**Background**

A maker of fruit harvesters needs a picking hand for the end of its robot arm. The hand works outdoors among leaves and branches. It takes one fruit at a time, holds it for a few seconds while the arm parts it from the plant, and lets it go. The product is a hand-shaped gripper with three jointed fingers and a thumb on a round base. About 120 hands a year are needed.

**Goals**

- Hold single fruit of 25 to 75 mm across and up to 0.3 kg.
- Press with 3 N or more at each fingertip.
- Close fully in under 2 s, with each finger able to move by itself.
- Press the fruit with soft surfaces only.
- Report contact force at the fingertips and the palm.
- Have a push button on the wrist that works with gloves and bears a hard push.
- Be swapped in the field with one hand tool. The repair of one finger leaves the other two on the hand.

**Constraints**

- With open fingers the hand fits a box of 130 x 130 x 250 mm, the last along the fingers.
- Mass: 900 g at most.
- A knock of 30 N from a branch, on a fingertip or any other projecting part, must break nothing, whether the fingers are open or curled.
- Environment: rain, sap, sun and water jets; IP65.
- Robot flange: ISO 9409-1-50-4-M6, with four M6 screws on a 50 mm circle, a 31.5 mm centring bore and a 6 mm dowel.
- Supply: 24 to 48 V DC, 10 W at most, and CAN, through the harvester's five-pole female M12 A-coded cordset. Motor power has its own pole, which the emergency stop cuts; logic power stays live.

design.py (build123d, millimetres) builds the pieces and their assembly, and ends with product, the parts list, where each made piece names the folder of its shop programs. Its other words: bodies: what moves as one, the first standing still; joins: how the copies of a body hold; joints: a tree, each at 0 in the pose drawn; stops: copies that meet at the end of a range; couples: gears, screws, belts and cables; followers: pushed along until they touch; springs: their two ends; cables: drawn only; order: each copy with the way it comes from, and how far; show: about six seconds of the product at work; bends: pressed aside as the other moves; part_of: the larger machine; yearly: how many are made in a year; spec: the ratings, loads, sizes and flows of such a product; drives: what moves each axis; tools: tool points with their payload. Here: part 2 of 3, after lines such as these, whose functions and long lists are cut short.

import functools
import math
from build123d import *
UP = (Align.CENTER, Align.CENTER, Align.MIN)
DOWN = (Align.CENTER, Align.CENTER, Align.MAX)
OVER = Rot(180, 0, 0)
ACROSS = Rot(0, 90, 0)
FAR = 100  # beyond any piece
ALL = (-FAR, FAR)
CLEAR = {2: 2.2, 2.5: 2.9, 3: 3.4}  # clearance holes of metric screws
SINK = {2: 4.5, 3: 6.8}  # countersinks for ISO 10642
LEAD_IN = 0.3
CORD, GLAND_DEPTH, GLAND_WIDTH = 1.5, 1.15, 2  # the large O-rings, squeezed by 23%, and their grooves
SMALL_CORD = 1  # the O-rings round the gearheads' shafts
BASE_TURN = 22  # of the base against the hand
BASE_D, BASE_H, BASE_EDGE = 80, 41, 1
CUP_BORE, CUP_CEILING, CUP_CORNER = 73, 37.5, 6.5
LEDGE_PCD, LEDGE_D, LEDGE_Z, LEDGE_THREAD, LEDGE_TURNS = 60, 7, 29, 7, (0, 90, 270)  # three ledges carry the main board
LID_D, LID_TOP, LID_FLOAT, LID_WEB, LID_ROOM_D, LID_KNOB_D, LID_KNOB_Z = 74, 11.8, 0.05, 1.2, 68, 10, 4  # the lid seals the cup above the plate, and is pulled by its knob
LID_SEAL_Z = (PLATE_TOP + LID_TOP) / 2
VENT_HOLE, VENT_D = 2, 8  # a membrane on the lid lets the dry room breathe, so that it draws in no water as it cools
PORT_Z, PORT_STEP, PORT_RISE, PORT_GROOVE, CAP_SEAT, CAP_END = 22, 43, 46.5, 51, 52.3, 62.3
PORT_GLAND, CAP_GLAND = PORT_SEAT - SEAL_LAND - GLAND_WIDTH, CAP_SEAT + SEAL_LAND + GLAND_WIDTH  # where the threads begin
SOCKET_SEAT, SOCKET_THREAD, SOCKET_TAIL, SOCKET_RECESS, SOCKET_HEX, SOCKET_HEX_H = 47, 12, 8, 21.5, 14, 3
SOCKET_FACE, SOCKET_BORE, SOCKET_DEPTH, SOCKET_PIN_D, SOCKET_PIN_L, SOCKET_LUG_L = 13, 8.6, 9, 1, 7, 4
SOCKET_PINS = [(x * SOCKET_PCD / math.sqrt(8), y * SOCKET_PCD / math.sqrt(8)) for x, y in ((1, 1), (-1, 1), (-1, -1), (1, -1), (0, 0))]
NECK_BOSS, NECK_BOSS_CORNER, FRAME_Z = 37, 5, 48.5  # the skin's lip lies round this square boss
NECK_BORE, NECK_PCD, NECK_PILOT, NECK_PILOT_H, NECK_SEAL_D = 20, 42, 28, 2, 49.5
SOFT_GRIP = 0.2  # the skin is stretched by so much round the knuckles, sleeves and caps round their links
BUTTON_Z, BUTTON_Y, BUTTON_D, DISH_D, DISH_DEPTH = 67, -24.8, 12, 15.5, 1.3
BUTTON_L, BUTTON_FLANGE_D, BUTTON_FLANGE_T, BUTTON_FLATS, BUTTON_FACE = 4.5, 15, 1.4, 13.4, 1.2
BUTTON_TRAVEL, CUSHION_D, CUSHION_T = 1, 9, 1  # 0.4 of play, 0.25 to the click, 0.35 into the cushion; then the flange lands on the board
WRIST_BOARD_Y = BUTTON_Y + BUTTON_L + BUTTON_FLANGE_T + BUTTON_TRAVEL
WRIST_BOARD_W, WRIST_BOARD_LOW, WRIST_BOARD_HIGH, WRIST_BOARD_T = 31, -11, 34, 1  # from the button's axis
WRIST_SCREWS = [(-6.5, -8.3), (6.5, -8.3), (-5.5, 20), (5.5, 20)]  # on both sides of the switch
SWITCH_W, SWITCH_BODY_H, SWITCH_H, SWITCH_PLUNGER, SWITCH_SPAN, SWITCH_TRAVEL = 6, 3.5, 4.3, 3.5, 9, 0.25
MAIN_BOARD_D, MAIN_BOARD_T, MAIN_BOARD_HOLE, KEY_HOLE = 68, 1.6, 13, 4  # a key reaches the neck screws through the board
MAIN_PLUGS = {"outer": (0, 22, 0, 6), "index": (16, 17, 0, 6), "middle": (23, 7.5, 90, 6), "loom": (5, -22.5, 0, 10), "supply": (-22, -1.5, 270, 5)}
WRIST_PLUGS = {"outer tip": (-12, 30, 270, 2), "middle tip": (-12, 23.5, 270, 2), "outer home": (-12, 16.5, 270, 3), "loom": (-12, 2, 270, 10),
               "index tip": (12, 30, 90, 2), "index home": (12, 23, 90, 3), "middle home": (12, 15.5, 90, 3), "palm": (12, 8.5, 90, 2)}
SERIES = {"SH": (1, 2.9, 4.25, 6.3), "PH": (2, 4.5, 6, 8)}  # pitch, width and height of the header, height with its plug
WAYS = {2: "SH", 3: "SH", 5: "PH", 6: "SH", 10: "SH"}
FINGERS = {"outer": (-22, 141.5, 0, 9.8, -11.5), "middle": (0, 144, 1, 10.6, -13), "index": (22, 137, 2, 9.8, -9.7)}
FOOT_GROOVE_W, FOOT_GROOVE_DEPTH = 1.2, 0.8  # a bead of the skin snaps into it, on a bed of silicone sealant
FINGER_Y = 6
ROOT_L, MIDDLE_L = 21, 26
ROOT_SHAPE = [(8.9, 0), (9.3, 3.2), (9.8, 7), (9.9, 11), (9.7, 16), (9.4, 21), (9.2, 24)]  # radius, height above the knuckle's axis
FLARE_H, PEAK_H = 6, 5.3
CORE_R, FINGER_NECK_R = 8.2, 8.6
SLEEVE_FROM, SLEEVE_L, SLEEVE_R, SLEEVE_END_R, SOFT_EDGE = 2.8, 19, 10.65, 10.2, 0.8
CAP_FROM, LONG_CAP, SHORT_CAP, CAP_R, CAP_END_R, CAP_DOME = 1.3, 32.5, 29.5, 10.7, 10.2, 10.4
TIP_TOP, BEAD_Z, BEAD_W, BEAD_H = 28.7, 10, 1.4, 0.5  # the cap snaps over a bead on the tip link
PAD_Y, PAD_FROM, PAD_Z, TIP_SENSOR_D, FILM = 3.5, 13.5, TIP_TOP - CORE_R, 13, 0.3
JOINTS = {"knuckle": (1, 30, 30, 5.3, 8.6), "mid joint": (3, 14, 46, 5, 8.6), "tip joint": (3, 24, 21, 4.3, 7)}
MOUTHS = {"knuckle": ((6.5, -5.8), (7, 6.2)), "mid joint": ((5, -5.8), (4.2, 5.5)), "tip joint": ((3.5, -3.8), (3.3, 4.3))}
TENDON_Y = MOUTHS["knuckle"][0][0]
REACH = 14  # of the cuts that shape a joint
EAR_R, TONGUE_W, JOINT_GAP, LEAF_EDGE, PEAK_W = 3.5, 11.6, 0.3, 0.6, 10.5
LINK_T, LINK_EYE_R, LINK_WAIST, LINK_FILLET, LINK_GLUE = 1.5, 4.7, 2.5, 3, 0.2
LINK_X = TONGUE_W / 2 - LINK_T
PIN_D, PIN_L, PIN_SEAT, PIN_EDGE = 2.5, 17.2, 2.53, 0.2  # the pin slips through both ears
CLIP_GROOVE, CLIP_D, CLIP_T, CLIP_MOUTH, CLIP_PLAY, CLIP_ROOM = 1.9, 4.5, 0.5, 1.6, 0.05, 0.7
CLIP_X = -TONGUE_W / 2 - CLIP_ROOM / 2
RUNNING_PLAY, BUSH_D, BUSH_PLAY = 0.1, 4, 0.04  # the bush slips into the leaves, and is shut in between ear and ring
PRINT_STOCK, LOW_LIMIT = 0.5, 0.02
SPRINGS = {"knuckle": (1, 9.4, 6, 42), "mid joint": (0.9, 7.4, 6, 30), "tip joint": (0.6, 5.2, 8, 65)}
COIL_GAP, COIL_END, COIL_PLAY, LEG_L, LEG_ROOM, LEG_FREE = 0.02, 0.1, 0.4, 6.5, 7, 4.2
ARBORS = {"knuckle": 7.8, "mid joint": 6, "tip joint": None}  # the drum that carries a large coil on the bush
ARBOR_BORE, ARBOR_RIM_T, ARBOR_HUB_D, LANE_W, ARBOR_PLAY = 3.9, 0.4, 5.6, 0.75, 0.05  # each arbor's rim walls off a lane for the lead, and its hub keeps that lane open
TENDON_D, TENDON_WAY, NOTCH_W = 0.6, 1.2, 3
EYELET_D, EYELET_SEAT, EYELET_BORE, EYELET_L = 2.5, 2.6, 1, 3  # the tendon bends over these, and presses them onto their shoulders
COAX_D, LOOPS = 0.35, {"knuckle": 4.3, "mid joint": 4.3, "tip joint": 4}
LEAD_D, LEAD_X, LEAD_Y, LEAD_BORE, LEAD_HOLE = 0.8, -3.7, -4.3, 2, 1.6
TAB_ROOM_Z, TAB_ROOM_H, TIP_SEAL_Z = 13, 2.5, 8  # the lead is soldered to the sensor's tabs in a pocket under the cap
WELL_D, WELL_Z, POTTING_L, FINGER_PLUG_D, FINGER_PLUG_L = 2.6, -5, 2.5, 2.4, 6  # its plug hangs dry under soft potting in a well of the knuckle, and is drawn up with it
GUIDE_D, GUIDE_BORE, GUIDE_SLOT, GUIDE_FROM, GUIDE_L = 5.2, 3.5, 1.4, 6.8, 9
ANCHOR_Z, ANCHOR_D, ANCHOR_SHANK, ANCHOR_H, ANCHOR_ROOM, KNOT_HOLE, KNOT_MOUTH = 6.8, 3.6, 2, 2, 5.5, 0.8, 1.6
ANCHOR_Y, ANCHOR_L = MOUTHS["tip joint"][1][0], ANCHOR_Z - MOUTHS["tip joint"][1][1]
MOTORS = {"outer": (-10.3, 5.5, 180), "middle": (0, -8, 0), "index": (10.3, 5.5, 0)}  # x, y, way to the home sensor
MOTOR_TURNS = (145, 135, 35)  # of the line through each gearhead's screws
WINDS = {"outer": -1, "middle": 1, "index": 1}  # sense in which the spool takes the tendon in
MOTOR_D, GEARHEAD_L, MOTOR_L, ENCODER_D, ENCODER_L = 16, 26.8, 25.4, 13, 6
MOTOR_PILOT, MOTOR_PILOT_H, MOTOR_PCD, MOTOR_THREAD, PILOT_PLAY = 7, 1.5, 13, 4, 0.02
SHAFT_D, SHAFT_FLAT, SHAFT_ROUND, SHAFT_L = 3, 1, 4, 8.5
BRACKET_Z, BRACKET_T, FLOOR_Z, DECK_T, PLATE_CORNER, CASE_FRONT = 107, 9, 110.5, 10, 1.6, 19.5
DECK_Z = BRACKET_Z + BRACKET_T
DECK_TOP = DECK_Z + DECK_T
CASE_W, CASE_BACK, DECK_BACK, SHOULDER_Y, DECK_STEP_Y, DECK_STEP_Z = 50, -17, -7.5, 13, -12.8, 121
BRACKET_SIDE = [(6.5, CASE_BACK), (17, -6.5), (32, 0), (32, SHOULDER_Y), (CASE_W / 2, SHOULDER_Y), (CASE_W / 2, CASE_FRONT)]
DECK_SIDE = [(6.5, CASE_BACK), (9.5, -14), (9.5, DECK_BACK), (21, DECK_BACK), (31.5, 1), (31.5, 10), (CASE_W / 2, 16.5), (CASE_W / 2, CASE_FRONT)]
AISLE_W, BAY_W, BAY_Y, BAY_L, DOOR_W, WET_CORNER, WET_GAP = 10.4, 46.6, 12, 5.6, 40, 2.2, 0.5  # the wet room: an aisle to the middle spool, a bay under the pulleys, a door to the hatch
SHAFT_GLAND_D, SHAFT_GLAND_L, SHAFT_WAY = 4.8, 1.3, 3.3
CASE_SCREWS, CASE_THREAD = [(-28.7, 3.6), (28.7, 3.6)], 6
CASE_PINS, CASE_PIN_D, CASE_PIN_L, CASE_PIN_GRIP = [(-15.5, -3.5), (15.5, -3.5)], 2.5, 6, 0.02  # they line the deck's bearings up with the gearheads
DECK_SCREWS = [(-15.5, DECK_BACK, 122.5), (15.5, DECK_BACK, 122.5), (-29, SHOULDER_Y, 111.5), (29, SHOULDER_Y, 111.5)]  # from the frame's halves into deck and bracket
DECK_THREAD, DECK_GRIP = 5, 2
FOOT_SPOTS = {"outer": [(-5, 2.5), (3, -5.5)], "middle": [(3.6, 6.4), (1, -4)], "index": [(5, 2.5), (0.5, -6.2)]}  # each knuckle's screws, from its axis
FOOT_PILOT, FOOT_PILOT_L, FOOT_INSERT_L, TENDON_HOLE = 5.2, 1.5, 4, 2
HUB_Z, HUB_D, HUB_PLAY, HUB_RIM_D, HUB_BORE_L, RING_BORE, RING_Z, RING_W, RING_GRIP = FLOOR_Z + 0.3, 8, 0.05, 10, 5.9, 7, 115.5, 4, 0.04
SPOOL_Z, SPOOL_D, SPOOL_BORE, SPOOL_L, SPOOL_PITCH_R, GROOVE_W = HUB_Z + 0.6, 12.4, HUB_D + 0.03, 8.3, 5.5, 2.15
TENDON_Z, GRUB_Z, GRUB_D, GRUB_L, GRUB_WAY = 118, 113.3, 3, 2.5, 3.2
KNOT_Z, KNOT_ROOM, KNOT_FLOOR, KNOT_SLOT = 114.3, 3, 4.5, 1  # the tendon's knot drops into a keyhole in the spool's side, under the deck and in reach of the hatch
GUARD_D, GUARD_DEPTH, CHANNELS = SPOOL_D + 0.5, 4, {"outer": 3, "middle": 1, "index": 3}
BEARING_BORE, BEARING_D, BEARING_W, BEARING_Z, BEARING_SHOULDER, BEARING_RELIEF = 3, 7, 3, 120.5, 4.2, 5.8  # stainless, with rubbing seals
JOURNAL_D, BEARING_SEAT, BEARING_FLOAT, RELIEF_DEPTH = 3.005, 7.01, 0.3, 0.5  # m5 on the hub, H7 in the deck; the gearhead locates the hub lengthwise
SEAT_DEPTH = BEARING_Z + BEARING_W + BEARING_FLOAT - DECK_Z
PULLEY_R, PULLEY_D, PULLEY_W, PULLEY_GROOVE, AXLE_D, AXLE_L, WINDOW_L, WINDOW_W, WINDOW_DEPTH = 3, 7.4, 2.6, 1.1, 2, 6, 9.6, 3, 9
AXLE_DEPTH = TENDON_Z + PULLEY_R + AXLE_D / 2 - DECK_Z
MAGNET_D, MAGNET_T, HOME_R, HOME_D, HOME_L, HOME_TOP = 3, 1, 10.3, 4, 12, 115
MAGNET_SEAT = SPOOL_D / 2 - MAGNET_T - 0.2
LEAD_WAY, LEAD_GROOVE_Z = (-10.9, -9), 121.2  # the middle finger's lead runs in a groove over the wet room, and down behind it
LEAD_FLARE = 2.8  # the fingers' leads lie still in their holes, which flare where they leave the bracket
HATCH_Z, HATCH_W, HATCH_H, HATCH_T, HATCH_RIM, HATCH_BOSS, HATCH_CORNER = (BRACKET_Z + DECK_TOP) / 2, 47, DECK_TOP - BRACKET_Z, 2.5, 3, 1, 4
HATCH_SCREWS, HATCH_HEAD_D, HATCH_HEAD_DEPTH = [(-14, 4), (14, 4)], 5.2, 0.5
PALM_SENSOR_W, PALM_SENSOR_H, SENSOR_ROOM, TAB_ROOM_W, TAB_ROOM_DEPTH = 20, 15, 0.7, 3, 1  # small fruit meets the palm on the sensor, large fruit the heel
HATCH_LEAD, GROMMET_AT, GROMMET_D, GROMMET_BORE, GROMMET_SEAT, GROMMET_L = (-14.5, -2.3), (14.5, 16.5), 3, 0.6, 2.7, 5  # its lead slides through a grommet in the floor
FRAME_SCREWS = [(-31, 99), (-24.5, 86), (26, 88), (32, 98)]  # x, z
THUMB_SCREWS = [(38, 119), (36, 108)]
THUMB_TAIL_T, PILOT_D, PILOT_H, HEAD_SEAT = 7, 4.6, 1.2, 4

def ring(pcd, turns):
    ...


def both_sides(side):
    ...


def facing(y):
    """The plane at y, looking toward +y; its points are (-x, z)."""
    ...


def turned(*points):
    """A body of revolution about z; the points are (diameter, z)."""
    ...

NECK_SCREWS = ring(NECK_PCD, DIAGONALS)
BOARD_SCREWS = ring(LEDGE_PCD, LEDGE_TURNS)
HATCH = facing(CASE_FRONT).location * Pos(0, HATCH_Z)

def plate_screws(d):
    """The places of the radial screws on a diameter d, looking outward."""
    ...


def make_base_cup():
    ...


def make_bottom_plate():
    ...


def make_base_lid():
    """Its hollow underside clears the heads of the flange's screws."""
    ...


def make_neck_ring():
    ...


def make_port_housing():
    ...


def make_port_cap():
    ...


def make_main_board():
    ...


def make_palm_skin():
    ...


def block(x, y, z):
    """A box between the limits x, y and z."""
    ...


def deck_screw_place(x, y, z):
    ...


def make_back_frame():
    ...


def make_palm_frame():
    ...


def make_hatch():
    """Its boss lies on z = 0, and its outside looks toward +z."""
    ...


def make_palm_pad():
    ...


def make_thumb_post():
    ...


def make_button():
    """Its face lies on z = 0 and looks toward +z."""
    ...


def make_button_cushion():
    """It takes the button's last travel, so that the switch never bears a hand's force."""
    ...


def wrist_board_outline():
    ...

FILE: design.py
def make_wrist_board():
    with BuildPart() as board:
        extrude(wrist_board_outline(), amount=WRIST_BOARD_T)
        with Locations(*WRIST_SCREWS):
            Hole(CLEAR[2] / 2)
    return board.part


# ---------------------------------------------------------------- drive

def tendon_run(finger):
    """Where the tendon leaves its spool, and its heading from there to the pulley under the finger."""
    (x, y, _), entry = MOTORS[finger], Vector(FINGERS[finger][0], FINGER_Y + TENDON_Y)
    reach = entry - Vector(x, y)
    heading = math.atan2(reach.Y, reach.X) - WINDS[finger] * math.asin(SPOOL_PITCH_R / reach.length)
    way = Vector(math.cos(heading), math.sin(heading))
    return entry - way * math.sqrt(reach.length ** 2 - SPOOL_PITCH_R ** 2), math.degrees(heading)


def pulley_place(finger):
    """The pulley's middle; x runs with the tendon and y along the axle."""
    return Pos(FINGERS[finger][0], FINGER_Y + TENDON_Y, TENDON_Z + PULLEY_R) * Rot(0, 0, tendon_run(finger)[1]) * Pos(-PULLEY_R, 0)


def foot_screws(finger):
    return [(FINGERS[finger][0] + x, FINGER_Y + y) for x, y in FOOT_SPOTS[finger]]


MOTOR_SPOTS = [(x, y) for x, y, _ in MOTORS.values()]
MOTOR_SCREWS = [(x + u, y + v) for (x, y), turn in zip(MOTOR_SPOTS, MOTOR_TURNS) for u, v in ring(MOTOR_PCD, (turn, turn + 180))]
HOME_SPOTS = [(x + HOME_R * math.cos(math.radians(a)), y) for x, y, a in MOTORS.values()]
FOOT_SCREWS = [spot for finger in FINGERS for spot in foot_screws(finger)]
FOOT_PILOTS = [(x + LEAD_X, FINGER_Y + LEAD_Y) for x, *_ in FINGERS.values()]
LEAD_SPOTS = [FOOT_PILOTS[0], LEAD_WAY, FOOT_PILOTS[2]]  # where the fingers' leads pass the bracket, outside the wet room
TENDON_SPOTS = [(x, FINGER_Y + TENDON_Y) for x, *_ in FINGERS.values()]
HATCH_THREADS = [(-x, CASE_FRONT, HATCH_Z + z) for x, z in HATCH_SCREWS]


def plate_sketch(side):
    with BuildSketch() as outline:
        Polygon(*both_sides(side), align=None)
        fillet(outline.vertices(), PLATE_CORNER)
    return outline.sketch


def wet_room():
    """Its door runs out beyond the bracket's front."""
    with BuildSketch() as room:
        with Locations(*MOTOR_SPOTS):
            Circle(SPOOL_D / 2 + WET_GAP)
        with Locations(*MOTOR_SCREWS):
            Circle(SINK[2] / 2 + 0.15)
        with Locations((0, MOTORS["middle"][1])):
            Rectangle(AISLE_W, CASE_FRONT - MOTORS["middle"][1], align=(Align.CENTER, Align.MIN))
        with Locations((0, BAY_Y)):
            RectangleRounded(BAY_W, BAY_L, WET_CORNER)
            RectangleRounded(DOOR_W, REACH, WET_CORNER, align=(Align.CENTER, Align.MIN))
    return room.sketch


def make_motor_bracket():
    floor = FLOOR_Z - BRACKET_Z
    with BuildPart() as bracket:
        extrude(plate_sketch(BRACKET_SIDE), amount=BRACKET_T)
        extrude(Pos(0, 0, floor) * wet_room(), amount=BRACKET_T, mode=Mode.SUBTRACT)
        for spots, d in ((MOTOR_SPOTS, SHAFT_WAY), (CASE_SCREWS, CLEAR[3]), (CASE_PINS, CASE_PIN_D - CASE_PIN_GRIP), ([GROMMET_AT], GROMMET_SEAT)):
            with Locations(*spots):
                Hole(d / 2)
        with Locations(*[Pos(x, y) * OVER for x, y in LEAD_SPOTS]):
            CounterSinkHole(LEAD_HOLE / 2, LEAD_FLARE / 2, counter_sink_angle=90)
        with Locations(*[Pos(x, y) * OVER for x, y in MOTOR_SPOTS]):
            CounterSinkHole((MOTOR_PILOT + PILOT_PLAY) / 2, MOTOR_PILOT / 2 + LEAD_IN, depth=MOTOR_PILOT_H, counter_sink_angle=90)
            with Locations((0, 0, -MOTOR_PILOT_H)):
                CounterSinkHole(SHAFT_GLAND_D / 2, SHAFT_GLAND_D / 2 + 0.2, depth=SHAFT_GLAND_L, counter_sink_angle=90)
        with Locations(*HOME_SPOTS):
            Cylinder(HOME_D / 2 + 0.05, HOME_TOP - BRACKET_Z, align=UP, mode=Mode.SUBTRACT)
        with Locations(*[(x, y, floor) for x, y in MOTOR_SCREWS]):
            CounterSinkHole(CLEAR[2] / 2, SINK[2] / 2, counter_sink_angle=90)
        with Locations(*[facing(y) * Pos(-x, z - BRACKET_Z) for x, y, z in DECK_SCREWS[2:]]):
            Cylinder(2.5 / 2, DECK_THREAD, align=DOWN, mode=Mode.SUBTRACT)
    return bracket.part


def slot_between(start, end, width):
    with BuildSketch() as slot:
        SlotCenterPoint((Vector(start) + Vector(end)) / 2, end, width)
    return slot.sketch


def pulley_window(finger):
    with BuildSketch() as window:
        with Locations(tuple(pulley_place(finger).position)[:2]):
            SlotOverall(WINDOW_L, WINDOW_W, rotation=tendon_run(finger)[1])
    return window.sketch


def axle_slot(finger):
    """The tendon pulls the axle into this slot."""
    with BuildSketch() as slot:
        with Locations(tuple(pulley_place(finger).position)[:2]):
            RectangleRounded(AXLE_D, AXLE_L + 1.4, 0.8, rotation=tendon_run(finger)[1])
    return slot.sketch


def channel_ends(finger):
    return tuple(tendon_run(finger)[0])[:2], tuple(pulley_place(finger).position)[:2]


def make_finger_deck():
    with BuildPart() as deck:
        extrude(plate_sketch(DECK_SIDE), amount=DECK_T)
        add(block(ALL, (DECK_STEP_Y, -FAR), (DECK_STEP_Z - DECK_Z, FAR)), mode=Mode.SUBTRACT)
        for finger in FINGERS:
            extrude(pulley_window(finger), amount=WINDOW_DEPTH, mode=Mode.SUBTRACT)
            extrude(axle_slot(finger), amount=AXLE_DEPTH, mode=Mode.SUBTRACT)
            extrude(slot_between(*channel_ends(finger), CHANNELS[finger]), amount=GUARD_DEPTH, mode=Mode.SUBTRACT)
        with Locations(*[Pos(x, y) * OVER for x, y in MOTOR_SPOTS]):
            Cylinder(GUARD_D / 2, GUARD_DEPTH, align=DOWN, mode=Mode.SUBTRACT)
            Cylinder(BEARING_RELIEF / 2, SEAT_DEPTH + RELIEF_DEPTH, align=DOWN, mode=Mode.SUBTRACT)
            with Locations((0, 0, -GUARD_DEPTH)):
                CounterSinkHole(BEARING_SEAT / 2, BEARING_D / 2 + LEAD_IN, depth=SEAT_DEPTH - GUARD_DEPTH, counter_sink_angle=90)
        with Locations(*[Pos(x, y) * OVER for x, y in FOOT_SCREWS]):
            CounterSinkHole(CLEAR[2] / 2, SINK[2] / 2, counter_sink_angle=90)
        for spots, d, depth in ((CASE_SCREWS, 3, CASE_THREAD), (CASE_PINS, CASE_PIN_D + CASE_PIN_GRIP, CASE_PIN_L / 2 + 1), (TENDON_SPOTS, TENDON_HOLE, DECK_T), (LEAD_SPOTS[::2], LEAD_HOLE, DECK_T)):
            with Locations(*spots):
                Cylinder(d / 2, depth, align=UP, mode=Mode.SUBTRACT)
        with Locations(*[(x, y, DECK_T) for x, y in FOOT_PILOTS]):
            CounterBoreHole(WELL_D / 2, FOOT_PILOT / 2, FOOT_PILOT_L + JOINT_GAP, DECK_TOP - LEAD_GROOVE_Z)
        extrude(Pos(0, 0, LEAD_GROOVE_Z - DECK_Z) * slot_between(FOOT_PILOTS[1], LEAD_WAY, LEAD_BORE), amount=DECK_T, mode=Mode.SUBTRACT)
        with Locations(*[facing(y) * Pos(-x, z - DECK_Z) for x, y, z in DECK_SCREWS[:2] + HATCH_THREADS]):
            Cylinder(2.5 / 2, 2 * DECK_THREAD, mode=Mode.SUBTRACT)
    return deck.part


def hub_outline():
    d, rim, step, top, seat = HUB_D - HUB_PLAY, *(z - HUB_Z for z in (SPOOL_Z, RING_Z, SPOOL_Z + SPOOL_L, BEARING_Z))
    return [(HUB_RIM_D, 0), (HUB_RIM_D, rim), (d, rim), (d, step), (RING_BORE, step), (RING_BORE, top - 0.2), (RING_BORE - 0.4, top), (BEARING_SHOULDER, top), (BEARING_SHOULDER, seat),
            (JOURNAL_D, seat), (JOURNAL_D, seat + BEARING_W), (BEARING_BORE - 2 * LEAD_IN, seat + BEARING_W + LEAD_IN)]


def make_spool_hub():
    """The set screw looks toward +y, where the key reaches it through the bracket's door."""
    outline = hub_outline()
    with BuildPart() as hub:
        add(turned((SHAFT_D, HUB_BORE_L), (SHAFT_D, 0), *outline, (0, outline[-1][1]), (0, HUB_BORE_L)))
        with Locations(facing(0) * Pos(0, GRUB_Z - HUB_Z)):
            Cylinder(GRUB_D / 2, HUB_D, align=UP, mode=Mode.SUBTRACT)
    return hub.part


def spool_outline():
    groove, drum = TENDON_Z - SPOOL_Z, 2 * SPOOL_PITCH_R - TENDON_D
    return [(SPOOL_D, 0), (SPOOL_D, groove - GROOVE_W / 2), (drum, groove - GROOVE_W / 2), (drum, groove + GROOVE_W / 2), (SPOOL_D, groove + GROOVE_W / 2), (SPOOL_D, SPOOL_L)]


def make_spool():
    """The magnet looks toward +x, the keyhole for the tendon's knot toward -x, the way to the set screw runs right through along y."""
    with BuildPart() as spool:
        add(turned((SPOOL_BORE, LEAD_IN), (SPOOL_BORE + 2 * LEAD_IN, 0), *spool_outline(), (SPOOL_BORE, SPOOL_L)))
        with Locations(*[side * Pos(0, GRUB_Z - SPOOL_Z) for side in (Plane.XZ, facing(0))]):
            Cylinder(GRUB_WAY / 2, SPOOL_D, align=UP, mode=Mode.SUBTRACT)
        with Locations(Plane.YZ * Pos(0, KNOT_Z - SPOOL_Z, -KNOT_FLOOR)):
            Cylinder(KNOT_ROOM / 2, SPOOL_D, align=DOWN, mode=Mode.SUBTRACT)
        add(block((TENDON_D / 2 - SPOOL_PITCH_R, -SPOOL_D), (-KNOT_SLOT / 2, KNOT_SLOT / 2), (KNOT_Z - SPOOL_Z, TENDON_Z - SPOOL_Z)), mode=Mode.SUBTRACT)
        with Locations(Plane.YZ * Pos(0, GRUB_Z - SPOOL_Z, MAGNET_SEAT)):
            Cylinder(MAGNET_D / 2 + 0.05, SPOOL_D, align=UP, mode=Mode.SUBTRACT)
    return spool.part


def pulley_outline():
    root, land = 2 * PULLEY_R - TENDON_D, (PULLEY_W - PULLEY_GROOVE) / 2
    return [(PULLEY_D, 0), (PULLEY_D, land), (root, land), (root, PULLEY_W - land), (PULLEY_D, PULLEY_W - land), (PULLEY_D, PULLEY_W)]


def make_guide_pulley():
    with BuildPart() as pulley:
        add(turned((AXLE_D + RUNNING_PLAY, 0), *pulley_outline(), (AXLE_D + RUNNING_PLAY, PULLEY_W)))
    return pulley.part


# ---------------------------------------------------------------- fingers

def finger_place(finger):
    """The knuckle's axis: x along it, z up the open finger."""
    x, z, lean, *_ = FINGERS[finger]
    return Pos(x, FINGER_Y, z) * Rot(0, lean, 0)


FLIP = Rot(0, 180, 0)  # the knuckle has its fork below the axis, the other joints above it
KNUCKLE_SEATS = [(EYELET_SEAT, EYELET_L), (TENDON_WAY, REACH)]  # diameter, depth


def slope(angle):
    return REACH * math.tan(math.radians(angle))


def spring_path(joint):
    """Lower leg, coils about x, upper leg; both legs lie on the back, so that curling winds the spring up. It lies against the leaf on +x."""
    wire, coil, turns, _ = SPRINGS[joint]
    start = JOINTS[joint][4] / 2 - COIL_END - wire / 2
    coils = Plane((start, 0, 0), x_dir=(0, -1, 0), z_dir=(-1, 0, 0)) * Edge.make_helix(wire + COIL_GAP, turns * (wire + COIL_GAP), coil / 2)
    leg = Vector(0, 0, LEG_L)
    return [Edge.make_line(coils @ 0 - leg, coils @ 0), coils, Edge.make_line(coils @ 1, coils @ 1 + leg)]


def joint_ways(joint, side):
    """Room above (1) or below (-1) an axis: a slot for the spring's leg, and a notch for the tendon and a slit for the pin's ring that run right out to the palm side."""
    wire, leg = SPRINGS[joint][0], spring_path(joint)[1] @ (side > 0)
    slot = block((leg.X - wire, min(leg.X + wire, JOINTS[joint][4] / 2)), (leg.Y - wire / 2, leg.Y + 1.5 * wire), (0, side * LEG_ROOM))
    with BuildPart() as slit:
        with BuildSketch(Plane.YZ.offset(CLIP_X)):
            SlotCenterPoint((REACH / 2, 0), (0, 0), CLIP_D + JOINT_GAP)
        extrude(amount=CLIP_ROOM / 2, both=True)
    return [slot, block((-NOTCH_W / 2, NOTCH_W / 2), (0, REACH), (0, MOUTHS[joint][side > 0][1])), slit.part]


def lane(joint):
    """Room for the lead's turn and the arbor's rim, beside the leaf on -x."""
    *_, tongue, slot = JOINTS[joint]
    with BuildPart() as room:
        with Locations(Plane.YZ.offset(-slot / 2)):
            Cylinder(tongue + JOINT_GAP, LANE_W + ARBOR_RIM_T + JOINT_GAP, align=UP)
    return room.part


def tendon_line(lower, upper, length):
    """Where the tendon enters the link between two joints, looking along its way."""
    start, end = Vector(0, *MOUTHS[lower][1]), Vector(0, *MOUTHS[upper][0]) + Vector(0, 0, length)
    return Plane(start, x_dir=(1, 0, 0), z_dir=end - start).location, (end - start).length


ROOT_LINE, MIDDLE_LINE = tendon_line("knuckle", "mid joint", ROOT_L), tendon_line("mid joint", "tip joint", MIDDLE_L)


def tendon_way(place, length, stock):
    """The tendon's hole through a link, with the seat of an eyelet at each mouth."""
    seat, way, low, high = EYELET_SEAT - stock, TENDON_WAY - stock, -LEAD_IN, length + LEAD_IN
    return place * turned((0, low), (seat, low), (seat, EYELET_L), (way, EYELET_L), (way, length - EYELET_L), (seat, length - EYELET_L), (seat, high), (0, high))


def tongue_disc(r, width):
    """A disc about x with chamfered rims: both leaves and the slot between them, or their pocket."""
    with BuildPart() as disc:
        Cylinder(r, width, rotation=(0, 90, 0))
        chamfer(disc.edges().filter_by(GeomType.CIRCLE), LEAF_EDGE)
    return disc.part


def fork_cut(joint, stock=LOW_LIMIT, ears=True):
    """What is cut from a link that stands above the axis, to leave two ears, a hood and the stop faces."""
    seam, wedge, _, tongue, _ = JOINTS[joint]
    pocket, width = tongue + JOINT_GAP, TONGUE_W + 2 * JOINT_GAP
    disc = tongue_disc(pocket, width)
    with BuildPart() as cut:
        with BuildSketch(Plane.YZ):
            Polygon((-REACH, -seam), (-REACH, -REACH), (REACH, -REACH), (REACH, slope(wedge)), (0, 0), (0, -seam), align=None)
            if ears:
                Circle(EAR_R, mode=Mode.SUBTRACT)
        extrude(amount=REACH, both=True)
        if ears:
            add(disc)
            with BuildSketch() as mouth:
                Rectangle(width, 2 * pocket)
                chamfer(mouth.vertices(), LEAF_EDGE)
            extrude(amount=-REACH)
            Cylinder((PIN_SEAT - stock) / 2, 2 * REACH, rotation=(0, 90, 0))
    return cut.part


def tongue_cut(joint, leaves=None):
    """What is cut from a link that stands below the axis, to leave the stop faces and the room of the spring; leaves: those that the link has of its own."""
    (seam, _, wedge, _, slot), (wire, coil, *_) = JOINTS[joint], SPRINGS[joint]
    with BuildPart() as cut:
        with BuildSketch(Plane.YZ):
            Polygon((-REACH, -seam), (0, -seam), (0, 0), (REACH, -slope(wedge)), (REACH, REACH), (-REACH, REACH), align=None)
            Circle(EAR_R + JOINT_GAP)
        extrude(amount=REACH, both=True)
        if leaves:
            add(leaves, mode=Mode.SUBTRACT)
        Cylinder((coil + wire) / 2 + COIL_PLAY, slot, rotation=(0, 90, 0))
    return cut.part


def tip_leaves(stock):
    *_, tongue, slot = JOINTS["tip joint"]
    disc = tongue_disc(tongue, TONGUE_W)
    with BuildPart() as leaves:
        add(disc)
        Box(slot, FAR, FAR, mode=Mode.SUBTRACT)
        Cylinder((BUSH_D - stock) / 2, TONGUE_W, rotation=(0, 90, 0), mode=Mode.SUBTRACT)
    return leaves.part


def peak(gap):
    """The pointed hood on the back of the knuckle, in which the open finger seats."""
    foot, *_, tongue, _ = JOINTS["knuckle"]
    with BuildPart() as hood:
        with BuildSketch(Plane.XZ.offset(tongue + JOINT_GAP - gap)):
            Polygon((-PEAK_W / 2, foot), (PEAK_W / 2, foot), (0, PEAK_H), align=None)
        extrude(amount=REACH)
    return hood.part


def root_blank(foot_r=9.8, less=0):
    """The finger's root before it is parted into knuckle, root link and the middle link's band; less comes off its radius."""
    shape, foot = [(r - less, z) for r, z in ROOT_SHAPE], foot_r - less
    with BuildPart() as root:
        with BuildSketch(Plane.XZ):
            with BuildLine():
                Spline(*shape, tangents=((0, 1), (-0.06, 1)))
                Spline(shape[0], (foot, -FLARE_H), tangents=((0, -1), (0.25, -1)))
                Polyline((foot, -FLARE_H), (foot, -ROOT_L), (0, -ROOT_L), (0, shape[-1][1]), shape[-1])
            make_face()
        revolve(axis=Axis.Z)
    return Rot(0, 0, 90) * root.part


def knuckle_blank(finger, less=0):
    """The finger's root, with the groove for the skin's bead round its foot."""
    *_, radius, low = FINGERS[finger]
    root, high = 2 * (radius - FOOT_GROOVE_DEPTH - less), low + FOOT_GROOVE_W
    return root_blank(radius, less) - turned((root, low), (FAR, low), (FAR, high), (root, high))


def make_knuckle(finger, stock=LOW_LIMIT):
    on_deck = finger_place(finger).inverse() * Pos(0, 0, DECK_TOP)
    blank, cut, ways = knuckle_blank(finger), FLIP * fork_cut("knuckle", stock) - peak(0), joint_ways("knuckle", -1)
    (x, z, *_), (mouth_y, mouth_z) = FINGERS[finger], MOUTHS["knuckle"][0]
    with BuildPart() as knuckle:
        add(blank)
        split(bisect_by=Plane.XY.offset(REACH / 2), keep=Keep.BOTTOM)
        for hollow in (cut, *ways):
            add(hollow, mode=Mode.SUBTRACT)
        add(block((-NOTCH_W / 2, NOTCH_W / 2), (-SPRINGS["knuckle"][1] / 2, 0), (mouth_z, 0)), mode=Mode.SUBTRACT)  # the pocket drains through the tendon's notch
        split(bisect_by=Plane(on_deck), keep=Keep.TOP)
        with Locations(on_deck * Pos(x + LEAD_X, FINGER_Y + LEAD_Y, -FOOT_PILOT_L)):
            Cylinder(FOOT_PILOT / 2 - JOINT_GAP, FOOT_PILOT_L, align=UP)  # finds the foot's place, and guards the lead from the deck's edges
            Cylinder(WELL_D / 2, z - DECK_TOP, align=UP, mode=Mode.SUBTRACT)
        with Locations(*[on_deck * Pos(x, y) for x, y in foot_screws(finger)]):
            Cylinder(3 / 2, FOOT_INSERT_L + 0.5, align=UP, mode=Mode.SUBTRACT)
        with Locations((0, mouth_y, mouth_z)):
            for d, depth in KNUCKLE_SEATS:
                Cylinder((d - stock) / 2, depth, align=DOWN, mode=Mode.SUBTRACT)
    return knuckle.part


def make_outer_knuckle():
    return make_knuckle("outer")


def make_middle_knuckle():
    return make_knuckle("middle")


def make_index_knuckle():
    return make_knuckle("index")

def link_outline():
    """Two eyes on a narrow waist, along y."""
    with BuildSketch() as outline:
        with Locations((0, 0), (0, ROOT_L)):
            Circle(LINK_EYE_R)
        Rectangle(LINK_WAIST, ROOT_L, align=(Align.CENTER, Align.MIN))
        fillet(outline.vertices().filter_by_position(Axis.X, -LINK_WAIST, LINK_WAIST), LINK_FILLET)
    return outline.sketch


def make_link_plate():
    with BuildPart() as plate:
        extrude(link_outline(), amount=LINK_T)
        with Locations((0, 0), (0, ROOT_L)):
            Hole(BUSH_D / 2)
    return plate.part


def make_root_link(stock=LOW_LIMIT):
    """Its plates slide in from the palm side, and are bonded with clear epoxy while two pins hold them in line."""
    top, tongue, seat = Pos(0, 0, ROOT_L), JOINTS["knuckle"][3], GUIDE_D / 2 + 0.05
    cuts = [FLIP * tongue_cut("knuckle"), lane("knuckle"), *joint_ways("knuckle", 1), peak(JOINT_GAP), block((-LINK_X, LINK_X), (-tongue, 0), (0, LEG_FREE)),
            *[top * cut for cut in (tongue_cut("mid joint"), lane("mid joint"), *joint_ways("mid joint", -1))], tendon_way(*ROOT_LINE, stock)]
    blank, plate, way = root_blank(), link_outline(), slot_between((0, 0), (LEAD_X, LEAD_Y), GUIDE_SLOT)
    with BuildPart() as link:
        add(blank)
        split(bisect_by=Plane.XY.offset(-REACH / 2), keep=Keep.TOP)
        for cut in cuts:
            add(cut, mode=Mode.SUBTRACT)
        with BuildSketch(Plane.YZ.offset(LINK_X), Plane.YZ.offset(-LINK_X - LINK_T - LINK_GLUE)):
            add(plate)
            Rectangle(REACH, ROOT_L, align=(Align.MIN, Align.MIN))
        extrude(amount=LINK_T + LINK_GLUE, mode=Mode.SUBTRACT)
        extrude(way, amount=ROOT_L, mode=Mode.SUBTRACT)
        with Locations((0, 0, GUIDE_FROM + seat)):
            Sphere(seat, mode=Mode.SUBTRACT)
            Cylinder(seat, ROOT_L, align=UP, mode=Mode.SUBTRACT)
    return link.part


def make_middle_link(stock=LOW_LIMIT):
    band, top = Pos(0, 0, -ROOT_L) * root_blank(), SLEEVE_FROM + SLEEVE_L
    cuts = [fork_cut("mid joint", stock), *joint_ways("mid joint", 1), tendon_way(*MIDDLE_LINE, stock),
            *[Pos(0, 0, MIDDLE_L) * cut for cut in (tongue_cut("tip joint", tip_leaves(stock)), lane("tip joint"), *joint_ways("tip joint", -1))]]
    with BuildPart() as link:
        add(band)
        split(bisect_by=Plane.XY.offset(-REACH / 2), keep=Keep.TOP)
        split(bisect_by=Plane.XY.offset(SLEEVE_FROM), keep=Keep.BOTTOM)
        Cylinder(CORE_R, top, align=UP)
        with Locations((0, 0, top)):
            Cylinder(FINGER_NECK_R, REACH, align=UP)
        for cut in cuts:
            add(cut, mode=Mode.SUBTRACT)
        with Locations((LEAD_X, LEAD_Y)):
            Cylinder(LEAD_BORE / 2, MIDDLE_L - JOINTS["tip joint"][0], align=UP, mode=Mode.SUBTRACT)
    return link.part


def tip_core(flat, r=CORE_R):
    """The part of the tip link that the cap covers: a bead, a dome, and the sensor's bed on the palm side."""
    with BuildPart() as core:
        with BuildSketch(Plane.XZ):
            with BuildLine():
                Polyline((0, TIP_TOP), (0, 0), (r, 0), (r, BEAD_Z - BEAD_W / 2))
                ThreePointArc((r, BEAD_Z - BEAD_W / 2), (r + BEAD_H, BEAD_Z), (r, BEAD_Z + BEAD_W / 2))
                Line((r, BEAD_Z + BEAD_W / 2), (r, TIP_TOP - r))
                RadiusArc((r, TIP_TOP - r), (0, TIP_TOP), -r)
            make_face()
        revolve(axis=Axis.Z)
        add(block(ALL, (flat, REACH), (PAD_FROM, FAR)), mode=Mode.SUBTRACT)
    return core.part


def make_tip_link(stock=LOW_LIMIT):
    """The anchor goes in from the side; its room and the lead's bore don't meet, and the cap covers both."""
    core, half = tip_core(PAD_Y), ANCHOR_D / 2 + 0.2
    room = block((-half, REACH), (ANCHOR_Y - half, ANCHOR_Y + half), (ANCHOR_Z, ANCHOR_Z + ANCHOR_ROOM))
    tabs = block((LEAD_X - LEAD_BORE / 2, LEAD_X + LEAD_BORE / 2), (LEAD_Y, REACH), (TAB_ROOM_Z, TAB_ROOM_Z + TAB_ROOM_H))
    hollows = [fork_cut("tip joint", stock), *joint_ways("tip joint", 1), room, tabs]
    with BuildPart() as link:
        add(core)
        with Locations((0, 0, CAP_FROM)):
            Cylinder(FINGER_NECK_R, REACH / 2, align=DOWN)
        for hollow in hollows:
            add(hollow, mode=Mode.SUBTRACT)
        with Locations((0, ANCHOR_Y)):
            Cylinder(ANCHOR_SHANK / 2 + 0.05, ANCHOR_Z, align=UP, mode=Mode.SUBTRACT)
        with Locations((LEAD_X, LEAD_Y)):
            Cylinder(LEAD_BORE / 2, FAR, align=UP, mode=Mode.SUBTRACT)
    return link.part


def sleeve_outside():
    with BuildPart() as barrel:
        with BuildSketch(Plane.XZ) as half:
            with BuildLine():
                ThreePointArc((SLEEVE_END_R, 0), (SLEEVE_R, SLEEVE_L / 2), (SLEEVE_END_R, SLEEVE_L))
                Polyline((SLEEVE_END_R, SLEEVE_L), (0, SLEEVE_L), (0, 0), (SLEEVE_END_R, 0))
            make_face()
            fillet(half.vertices().group_by(Axis.X)[-1], SOFT_EDGE)
        revolve(axis=Axis.Z)
    return barrel.part


def make_sleeve():
    barrel = sleeve_outside()
    with BuildPart() as sleeve:
        add(barrel)
        Hole(CORE_R - SOFT_GRIP)
        chamfer(sleeve.edges().group_by(Axis.Z)[0].sort_by(SortBy.RADIUS)[0], SOFT_EDGE)  # clears the tendon of the shut joint
    return sleeve.part


def cap_outside(length):
    top, wedge = CAP_FROM + length, fork_cut("tip joint", ears=False)
    with BuildPart() as cap:
        with BuildSketch(Plane.XZ) as half:
            with BuildLine():
                side = ThreePointArc((CAP_END_R, CAP_FROM), (CAP_R, CAP_FROM + (length - CAP_DOME) * 0.55), (CAP_DOME, top - CAP_DOME))
                Spline(side @ 1, (0, top), tangents=(side % 1, (-1, 0)), tangent_scalars=(1.17, 1.17))
                Polyline((0, top), (0, CAP_FROM), (CAP_END_R, CAP_FROM))
            make_face()
            fillet(half.vertices().group_by(Axis.Y)[0].sort_by(Axis.X)[-1], SOFT_EDGE)
        revolve(axis=Axis.Z)
        add(wedge, mode=Mode.SUBTRACT)  # bevelled on the palm side, to clear the sleeve
    return cap.part


def cap_inside():
    return tip_core(PAD_Y + FILM, CORE_R - SOFT_GRIP)


def make_cap(length):
    outside, inside = cap_outside(length), cap_inside()
    with BuildPart() as cap:
        add(outside)
        add(inside, mode=Mode.SUBTRACT)
    return cap.part


def make_long_cap():
    return make_cap(LONG_CAP)


def make_short_cap():
    return make_cap(SHORT_CAP)


def make_lead_guide():
    """A thimble, nose down and slit along one side, in which the fingertip sensor's lead is fixed between two of its turns."""
    r = GUIDE_D / 2
    with BuildPart() as guide:
        with Locations((0, 0, r)):
            for radius, mode in ((r, Mode.ADD), (GUIDE_BORE / 2, Mode.SUBTRACT)):
                Sphere(radius, mode=mode)
                Cylinder(radius, GUIDE_L - r, align=UP, mode=mode)
        add(block((0, GUIDE_D), (-GUIDE_SLOT / 2, GUIDE_SLOT / 2), ALL), mode=Mode.SUBTRACT)
    return guide.part


def make_joint_bush():
    with BuildPart() as bush:
        Cylinder((BUSH_D - BUSH_PLAY) / 2, TONGUE_W)
        chamfer(bush.edges().filter_by(GeomType.CIRCLE).group_by(Axis.Z)[-1], PIN_EDGE)
        Hole((PIN_D + RUNNING_PLAY) / 2)
    return bush.part


def arbor_outline(joint):
    """Diameters and heights of the hub in the lane, the rim, and the drum if there is one."""
    (*_, tongue, slot), drum, rim = JOINTS[joint], ARBORS[joint], LANE_W + ARBOR_RIM_T
    end = slot - 2 * ARBOR_PLAY
    return [(ARBOR_HUB_D, 0), (ARBOR_HUB_D, LANE_W), (2 * tongue, LANE_W), (2 * tongue, rim), *([(drum, rim), (drum, end - LEAD_IN), (drum - 2 * LEAD_IN, end)] if drum else [])]


def make_arbor(joint):
    outline = arbor_outline(joint)
    with BuildPart() as arbor:
        add(turned((ARBOR_BORE, 0), *outline, (ARBOR_BORE, outline[-1][1])))
    return arbor.part


def make_knuckle_arbor():
    return make_arbor("knuckle")


def make_spring_arbor():
    return make_arbor("mid joint")


def make_tip_arbor():
    return make_arbor("tip joint")


def pin_groove():
    """Its flanks, from the pin's middle."""
    return CLIP_X - (CLIP_T + CLIP_PLAY) / 2, CLIP_X + (CLIP_T + CLIP_PLAY) / 2


def make_joint_pin():
    low, high = pin_groove()
    with BuildPart() as pin:
        Cylinder(PIN_D / 2, PIN_L)
        chamfer(pin.edges().filter_by(GeomType.CIRCLE), PIN_EDGE)
        add(turned((CLIP_GROOVE, low), (CLIP_D, low), (CLIP_D, high), (CLIP_GROOVE, high)), mode=Mode.SUBTRACT)
    return pin.part


def make_tendon_anchor():
    with BuildPart() as anchor:
        Cylinder(ANCHOR_D / 2, ANCHOR_H, align=UP)
        Cylinder(ANCHOR_SHANK / 2, ANCHOR_L, align=DOWN)
        with Locations(Pos(0, 0, -ANCHOR_L) * Rot(180, 0, 0)):
            CounterSinkHole(KNOT_HOLE / 2, KNOT_MOUTH / 2, counter_sink_angle=60)
    return anchor.part


def make_spring(joint):
    path = Wire(spring_path(joint))
    with BuildPart() as spring:
        with BuildSketch(Plane(path @ 0, z_dir=path % 0)):
            Circle(SPRINGS[joint][0] / 2)
        sweep(path=path)
    return spring.part


def make_knuckle_spring():
    return make_spring("knuckle")


def make_joint_spring():
    return make_spring("mid joint")


def make_tip_spring():
    return make_spring("tip joint")


# ---------------------------------------------------------------- bought parts

def make_gearmotor():
    """Gearhead, motor and encoder; the mounting face lies on z = 0."""
    motor, encoder = -GEARHEAD_L, -GEARHEAD_L - MOTOR_L
    with BuildPart() as unit:
        add(turned((0, MOTOR_PILOT_H), (MOTOR_PILOT, MOTOR_PILOT_H), (MOTOR_PILOT, 0), (MOTOR_D, 0), (MOTOR_D, motor + 0.3), (MOTOR_D - 0.6, motor), (MOTOR_D, motor - 0.3),
                   (MOTOR_D, encoder + 0.5), (MOTOR_D - 1, encoder), (ENCODER_D, encoder), (ENCODER_D, encoder - ENCODER_L), (0, encoder - ENCODER_L)))
        Cylinder(SHAFT_D / 2 + 0.03, 2 * SHAFT_L, mode=Mode.SUBTRACT)
        with Locations((MOTOR_PCD / 2, 0), (-MOTOR_PCD / 2, 0)):
            Cylinder(2 / 2, MOTOR_THREAD, align=DOWN, mode=Mode.SUBTRACT)
    return unit.part


def make_gearmotor_shaft():
    with BuildPart() as shaft:
        Cylinder(SHAFT_D / 2, 2 * SHAFT_L)
        add(block(ALL, (SHAFT_FLAT, SHAFT_D), (SHAFT_ROUND, FAR)), mode=Mode.SUBTRACT)
    return shaft.part


def make_tube(outside, bore, length):
    with BuildPart() as tube:
        Cylinder(outside / 2, length, align=UP)
        if bore:
            Hole(bore / 2)
    return tube.part


def make_palm_sensor():
    """Its tabs lie on a short tail."""
    tail = slot_between((0, HATCH_LEAD[1]), HATCH_LEAD, TAB_ROOM_W - 2 * JOINT_GAP)
    with BuildPart() as film:
        Box(PALM_SENSOR_W, PALM_SENSOR_H, FILM, align=UP)
        extrude(tail, amount=FILM)
    return film.part


def make_pin_ring():
    """Its mouth looks toward -y."""
    with BuildPart() as clip:
        with BuildSketch():
            Circle(CLIP_D / 2)
            Circle(CLIP_GROOVE / 2, mode=Mode.SUBTRACT)
            Rectangle(CLIP_MOUTH, CLIP_D, align=(Align.CENTER, Align.MAX), mode=Mode.SUBTRACT)
        extrude(amount=CLIP_T)
    return clip.part


def make_eyelet():
    """Its bore flares toward both ends."""
    with BuildPart() as eyelet:
        with BuildSketch(Plane.XZ):
            with BuildLine():
                mouth = EYELET_D / 2 - 0.15
                ThreePointArc((mouth, 0), (EYELET_BORE / 2, EYELET_L / 2), (mouth, EYELET_L))
                Polyline((mouth, EYELET_L), (EYELET_D / 2, EYELET_L), (EYELET_D / 2, 0), (mouth, 0))
            make_face()
        revolve(axis=Axis.Z)
    return eyelet.part


def make_dowel(d, length):
    with BuildPart() as dowel:
        Cylinder(d / 2, length, align=UP)
        chamfer(dowel.edges().filter_by(GeomType.CIRCLE), 0.2)
    return dowel.part


def make_screw(d, length, head, key):
    """head: its diameters and heights from the shank upward; key: across the flats of its socket."""
    top = head[-1][1]
    with BuildPart() as screw:
        add(turned((0, -length), (0.76 * d, -length), (d, 0.12 * d - length), *head, (0, top)))
        with BuildSketch(Plane.XY.offset(top)):
            RegularPolygon(key / 2, 6, major_radius=False)
        extrude(amount=-0.45 * d, mode=Mode.SUBTRACT)
    return screw.part


def make_cap_screw(d, length):
    across, key = {2: (3.8, 1.5), 3: (5.5, 2.5)}[d]
    return make_screw(d, length, [(d, 0), (across, 0), (across, 0.9 * d), (across - 0.2 * d, d)], key)


def make_sunk_screw(d, length):
    return make_screw(d, length, [(d, -0.62 * d), (2.24 * d, 0)], {2: 1.3, 3: 2}[d])


def make_button_screw(d, length):
    across, high, key = {2: (4, 1.6, 1.3), 2.5: (4.7, 1.4, 1.5), 3: (5.7, 1.65, 2)}[d]  # M2 is a pan head with a cross recess
    return make_screw(d, length, [(d, 0), (across, 0), (across, 0.25 * high), (0.8 * across, 0.7 * high), (0.5 * across, high)], key)


def make_set_screw(d, length):
    return make_screw(d, length, [(d, 0)], d / 2)


def make_insert(d, length):
    with BuildPart() as insert:
        Cylinder((d + 1) / 2, length, align=DOWN)
        Hole(d / 2)
    return insert.part


def make_o_ring(name):
    bore, cord = SEALS[name]
    with BuildPart() as seal:
        Torus((bore + cord) / 2, cord / 2)
    return seal.part


def make_socket_shell():
    with BuildPart() as shell:
        with Locations((0, 0, -SOCKET_TAIL)):
            Cylinder(SOCKET_THREAD / 2, SOCKET_TAIL + SOCKET_FACE, align=UP)
        chamfer(shell.edges().filter_by(GeomType.CIRCLE), 0.6)
        with BuildSketch():
            RegularPolygon(SOCKET_HEX / 2, 6, major_radius=False)
        extrude(amount=SOCKET_HEX_H)
        Hole(SOCKET_BORE / 2)
    return shell.part


def make_socket_insert():
    floor = SOCKET_FACE - SOCKET_DEPTH
    with BuildPart() as insert:
        with Locations((0, 0, floor)):
            Cylinder(SOCKET_BORE / 2, floor + SOCKET_TAIL, align=DOWN)
        with Locations((0, SOCKET_BORE / 2 - 0.35, floor)):
            Box(0.8, 0.6, SOCKET_DEPTH - 1, align=UP)  # key of the A coding
        with Locations(*SOCKET_PINS):
            Hole(SOCKET_PIN_D / 2 + 0.03)
    return insert.part


def make_socket_contacts():
    with BuildPart() as pins:
        with BuildSketch(Plane.XY.offset(-SOCKET_TAIL - SOCKET_LUG_L)):
            with Locations(*SOCKET_PINS):
                Circle(SOCKET_PIN_D / 2)
        extrude(amount=SOCKET_LUG_L + SOCKET_TAIL + SOCKET_FACE - SOCKET_DEPTH + SOCKET_PIN_L)
    return pins.part


def make_switch_body():
    with BuildPart() as body:
        Box(SWITCH_W, SWITCH_W, SWITCH_BODY_H, align=UP)
        with GridLocations(0, 4.5, 1, 2):
            Box(SWITCH_SPAN, 0.7, 0.3, align=UP)
        with Locations((0, 0, SWITCH_BODY_H)):
            Cylinder(SWITCH_PLUNGER / 2 + 0.1, 2.6, mode=Mode.SUBTRACT)
    return body.part


def make_switch_plunger():
    with BuildPart() as plunger:
        with Locations((0, 0, SWITCH_H)):
            Cylinder(SWITCH_PLUNGER / 2, 1.6, align=DOWN)
    return plunger.part


def plug_nose(ways, grip):
    """The part of a plug that goes into its header, with a key along one side."""
    pitch, width, high, _ = SERIES[WAYS[ways]]
    with BuildPart() as nose:
        with BuildSketch(Plane.XY.offset(1)):
            Rectangle(pitch * ways + 1 + grip, width - 1 + grip)
            with Locations((0, width / 4)):
                Rectangle(pitch, width / 2)
        extrude(amount=high - 1)
    return nose.part


def make_header(ways):
    pitch, width, high, _ = SERIES[WAYS[ways]]
    with BuildPart() as header:
        Box(pitch * ways + 2, width, high, align=UP)
        add(plug_nose(ways, 0), mode=Mode.SUBTRACT)
    return header.part


def make_plug(ways):
    pitch, width, high, mated = SERIES[WAYS[ways]]
    with BuildPart() as plug:
        add(plug_nose(ways, 0.04))
        with Locations((0, 0, high)):
            Box(pitch * ways + 2, width, mated - high, align=UP)
        with Locations((0, 0, mated)):
            with GridLocations(pitch, 0, ways, 1):
                Box(0.7 * pitch, 0.9 * pitch, 1, align=DOWN, mode=Mode.SUBTRACT)
    return plug.part


# ---------------------------------------------------------------- places

BASE = Rot(0, 0, BASE_TURN)
PORT = BASE * Plane((0, 0, PORT_Z), x_dir=(0, 1, 0), z_dir=(-1, 0, 0)).location
MAIN_BOARD = BASE * Pos(0, 0, LEDGE_Z) * Rot(180, 0, 0)
BUTTON = Plane.XZ.location * Pos(0, BUTTON_Z, -BUTTON_Y)
WRIST_BOARD = Plane.XZ.location * Pos(0, BUTTON_Z, -WRIST_BOARD_Y - WRIST_BOARD_T)
ROOTS = [finger_place(finger) for finger in FINGERS]
MIDDLES = [root * Pos(0, 0, ROOT_L) for root in ROOTS]
TIPS = [middle * Pos(0, 0, MIDDLE_L) for middle in MIDDLES]
AXES = [axis for finger in zip(ROOTS, MIDDLES, TIPS) for axis in finger]
DRIVES = [Pos(x, y, BRACKET_Z) * Rot(0, 0, a) for x, y, a in MOTORS.values()]
EYELETS = [Pos(0, *MOUTHS["knuckle"][0]) * Pos(0, 0, -EYELET_L),
           *[Pos(0, 0, z) * line * Pos(0, 0, along) for z, (line, length) in ((0, ROOT_LINE), (ROOT_L, MIDDLE_LINE)) for along in (0, length - EYELET_L)]]
SEALS = {"plate": (71, CORD), "neck": (NECK_SEAL_D - CORD, CORD), "port": (15.5, CORD), "cap": (24.5, CORD), "shaft": (SHAFT_D, SMALL_CORD)}  # bore, cord
HEADERS = [("Main board-1", ways, MAIN_BOARD * Pos(x, y, MAIN_BOARD_T) * Rot(0, 0, turn)) for x, y, turn, ways in MAIN_PLUGS.values()]
HEADERS += [("Wrist board-1", ways, WRIST_BOARD * Pos(x, y) * Rot(0, 0, turn) * OVER) for x, y, turn, ways in WRIST_PLUGS.values()]
HEADER_PLACES = {n: [place for _, ways, place in HEADERS if ways == n] for n in WAYS}
WELLS = [Pos(x, y, z + WELL_Z - POTTING_L) for (x, y), (_, z, *_) in zip(FOOT_PILOTS, FINGERS.values())]


def beside_leaf(joint):
    return ACROSS * Pos(0, 0, ARBOR_PLAY - JOINTS[joint][4] / 2)


def on_drive(z):
    return [drive * Pos(0, 0, z - BRACKET_Z) for drive in DRIVES]


if __name__ == "__main__":
    root_link, middle_link, tip_link, sleeve, long_cap = make_root_link(), make_middle_link(), make_tip_link(), make_sleeve(), make_long_cap()
    guide, bush, plate, anchor, spool, pulley = make_lead_guide(), make_joint_bush(), make_link_plate(), make_tendon_anchor(), make_spool(), make_guide_pulley()
    pin, gearmotor, shaft, insert, eyelet, hub = make_joint_pin(), make_gearmotor(), make_gearmotor_shaft(), make_insert(2, FOOT_INSERT_L), make_eyelet(), make_spool_hub()
    knuckle_arbor, spring_arbor, tip_arbor = make_knuckle_arbor(), make_spring_arbor(), make_tip_arbor()
    knuckle_spring, joint_spring, tip_spring = make_knuckle_spring(), make_joint_spring(), make_tip_spring()
    assembly = Compound(children=[
        BASE * make_base_cup(),  # Base cup-1
        BASE * make_bottom_plate(),  # Bottom plate-1
        *[BASE * place * make_sunk_screw(3, 8) for place in plate_screws(BASE_D)],  # Plate screw
        Location() * make_base_lid(),  # Base lid-1
        Pos(0, 0, LID_SEAL_Z) * make_o_ring("plate"),  # Plate seal-1
        Pos(0, 0, LID_TOP) * make_tube(VENT_D, 0, FILM),  # Vent-1
        MAIN_BOARD * make_main_board(),  # Main board-1
        *[MAIN_BOARD * Pos(x, y, MAIN_BOARD_T) * make_button_screw(3, 6) for x, y in BOARD_SCREWS],  # Main board screw
        PORT * make_port_housing(),  # Port housing-1
        PORT * make_port_cap(),  # Port cap-1
        PORT * Pos(0, 0, PORT_GLAND + GLAND_WIDTH / 2) * make_o_ring("port"),  # Port seal-1
        PORT * Pos(0, 0, CAP_GLAND - GLAND_WIDTH / 2) * make_o_ring("cap"),  # Cap seal-1
        PORT * Pos(0, 0, SOCKET_SEAT) * make_socket_shell(),  # Socket shell-1
        PORT * Pos(0, 0, SOCKET_SEAT) * make_socket_insert(),  # Socket insert-1
        PORT * Pos(0, 0, SOCKET_SEAT) * make_socket_contacts(),  # Socket contacts-1
        Pos(0, 0, BASE_H) * make_neck_ring(),  # Neck ring-1
        Pos(0, 0, BASE_H - GLAND_DEPTH / 2) * make_o_ring("neck"),  # Neck seal-1
        *[Pos(x, y, CUP_CEILING) * OVER * make_cap_screw(3, 16) for x, y in NECK_SCREWS],  # Neck screw
        *[Pos(x, y, FRAME_Z) * OVER * make_insert(3, 5) for x, y in NECK_SCREWS],  # Neck insert
        Location() * make_palm_skin(),  # Palm skin-1
        Location() * make_back_frame(),  # Back frame-1
        Location() * make_palm_frame(),  # Palm frame-1
        Location() * make_thumb_post(),  # Thumb post-1
        *[facing(FINGER_Y + HEAD_SEAT).location * Pos(-x, z) * make_cap_screw(2, 8) for x, z in FRAME_SCREWS],  # Frame screw
        *[facing(FINGER_Y - THUMB_TAIL_T / 2).location * Pos(-x, z) * OVER * make_cap_screw(2, 10) for x, z in THUMB_SCREWS],  # Thumb screw
        *[facing(FINGER_Y + PILOT_H).location * Pos(-x, z) * insert for x, z in FRAME_SCREWS],  # Insert
        *[facing(FINGER_Y + THUMB_TAIL_T / 2).location * Pos(-x, z) * OVER * make_insert(2, 3) for x, z in THUMB_SCREWS],  # Short insert
        *[WRIST_BOARD * Pos(x, y, WRIST_BOARD_T) * OVER * make_insert(2, 3) for x, y in WRIST_SCREWS],  # Short insert
        HATCH * make_hatch(),  # Hatch-1
        HATCH * Pos(0, 0, HATCH_T - FILM) * make_palm_sensor(),  # Palm sensor-1
        HATCH * Pos(0, 0, HATCH_T) * make_palm_pad(),  # Palm pad-1
        *[HATCH * Pos(x, y, HATCH_T - HATCH_HEAD_DEPTH) * make_button_screw(2.5, 6) for x, y in HATCH_SCREWS],  # Hatch screw
        BUTTON * make_button(),  # Button-1
        BUTTON * Pos(0, 0, -BUTTON_FACE - CUSHION_T) * make_button_cushion(),  # Button cushion-1
        WRIST_BOARD * make_wrist_board(),  # Wrist board-1
        *[WRIST_BOARD * Pos(x, y) * OVER * make_button_screw(2, 4) for x, y in WRIST_SCREWS],  # Wrist board screw
        WRIST_BOARD * Pos(0, 0, WRIST_BOARD_T) * make_switch_body(),  # Switch body-1
        WRIST_BOARD * Pos(0, 0, WRIST_BOARD_T) * make_switch_plunger(),  # Switch plunger-1
        *[place * make_header(2) for place in HEADER_PLACES[2]],  # Header 2P
        *[place * make_plug(2) for place in HEADER_PLACES[2]],  # Plug 2P
        *[place * make_header(3) for place in HEADER_PLACES[3]],  # Header 3P
        *[place * make_plug(3) for place in HEADER_PLACES[3]],  # Plug 3P
        *[place * make_header(5) for place in HEADER_PLACES[5]],  # Header 5P
        *[place * make_plug(5) for place in HEADER_PLACES[5]],  # Plug 5P
        *[place * make_header(6) for place in HEADER_PLACES[6]],  # Header 6P
        *[place * make_plug(6) for place in HEADER_PLACES[6]],  # Plug 6P
        *[place * make_header(10) for place in HEADER_PLACES[10]],  # Header 10P
        *[place * make_plug(10) for place in HEADER_PLACES[10]],  # Plug 10P
        Pos(0, 0, BRACKET_Z) * make_motor_bracket(),  # Motor bracket-1
        *[Pos(x, y, BRACKET_Z) * Rot(0, 0, turn) * gearmotor for (x, y), turn in zip(MOTOR_SPOTS, MOTOR_TURNS)],  # Gearmotor
        *[Pos(x, y, BRACKET_Z) * shaft for x, y in MOTOR_SPOTS],  # Gearmotor shaft
        *[place * make_o_ring("shaft") for place in on_drive(BRACKET_Z + MOTOR_PILOT_H + SHAFT_GLAND_L / 2)],  # Shaft seal
        *[Pos(x, y, FLOOR_Z) * make_sunk_screw(2, 6) for x, y in MOTOR_SCREWS],  # Motor screw
        *[Pos(x, y, HUB_Z) * hub for x, y in MOTOR_SPOTS],  # Spool hub
        *[place * make_tube(SPOOL_BORE + RING_GRIP, RING_BORE - RING_GRIP, RING_W) for place in on_drive(RING_Z)],  # Tolerance ring
        *[place * spool for place in on_drive(SPOOL_Z)],  # Spool
        *[Pos(x, y, GRUB_Z) * facing(SHAFT_FLAT + GRUB_L).location * make_set_screw(GRUB_D, GRUB_L) for x, y in MOTOR_SPOTS],  # Spool screw
        *[place * Plane.YZ.offset(MAGNET_SEAT).location * make_dowel(MAGNET_D, MAGNET_T) for place in on_drive(GRUB_Z)],  # Home magnet
        *[Pos(x, y, HOME_TOP - HOME_L) * make_dowel(HOME_D, HOME_L) for x, y in HOME_SPOTS],  # Home sensor
        Pos(*GROMMET_AT, FLOOR_Z + 0.5 - GROMMET_L) * make_tube(GROMMET_D, GROMMET_BORE, GROMMET_L),  # Grommet-1
        *[place * make_tube(BEARING_SHOULDER + 0.1, BEARING_BORE, BEARING_W) for place in on_drive(BEARING_Z)],  # Bearing inner ring
        *[place * make_tube(BEARING_D, BEARING_SHOULDER + 0.2, BEARING_W) for place in on_drive(BEARING_Z)],  # Bearing outer ring
        *[Pos(x, y, DECK_Z - CASE_PIN_L / 2) * make_dowel(CASE_PIN_D, CASE_PIN_L) for x, y in CASE_PINS],  # Case pin
        *[Pos(x, y, BRACKET_Z) * OVER * make_cap_screw(3, 14) for x, y in CASE_SCREWS],  # Case screw
        Pos(0, 0, DECK_Z) * make_finger_deck(),  # Finger deck-1
        *[deck_screw_place(*spot) * make_button_screw(2.5, 6) for spot in DECK_SCREWS],  # Deck screw
        *[pulley_place(finger) * Plane.XZ.offset(-PULLEY_W / 2).location * pulley for finger in FINGERS],  # Guide pulley
        *[pulley_place(finger) * Plane.XZ.offset(-AXLE_L / 2).location * make_dowel(AXLE_D, AXLE_L) for finger in FINGERS],  # Pulley axle
        ROOTS[0] * make_outer_knuckle(),  # Outer knuckle-1
        ROOTS[1] * make_middle_knuckle(),  # Middle knuckle-1
        ROOTS[2] * make_index_knuckle(),  # Index knuckle-1
        *[Pos(x, y, DECK_TOP) * OVER * insert for x, y in FOOT_SCREWS],  # Insert
        *[Pos(x, y, DECK_Z) * OVER * make_sunk_screw(2, 14) for x, y in FOOT_SCREWS],  # Knuckle screw
        *[well * make_tube(WELL_D, COAX_D, POTTING_L) for well in WELLS],  # Lead seal
        *[well * OVER * make_dowel(FINGER_PLUG_D, FINGER_PLUG_L) for well in WELLS],  # Finger plug
        *[tip * Pos(LEAD_X, LEAD_Y, TIP_SEAL_Z) * make_tube(LEAD_BORE, COAX_D, POTTING_L) for tip in TIPS],  # Tip seal
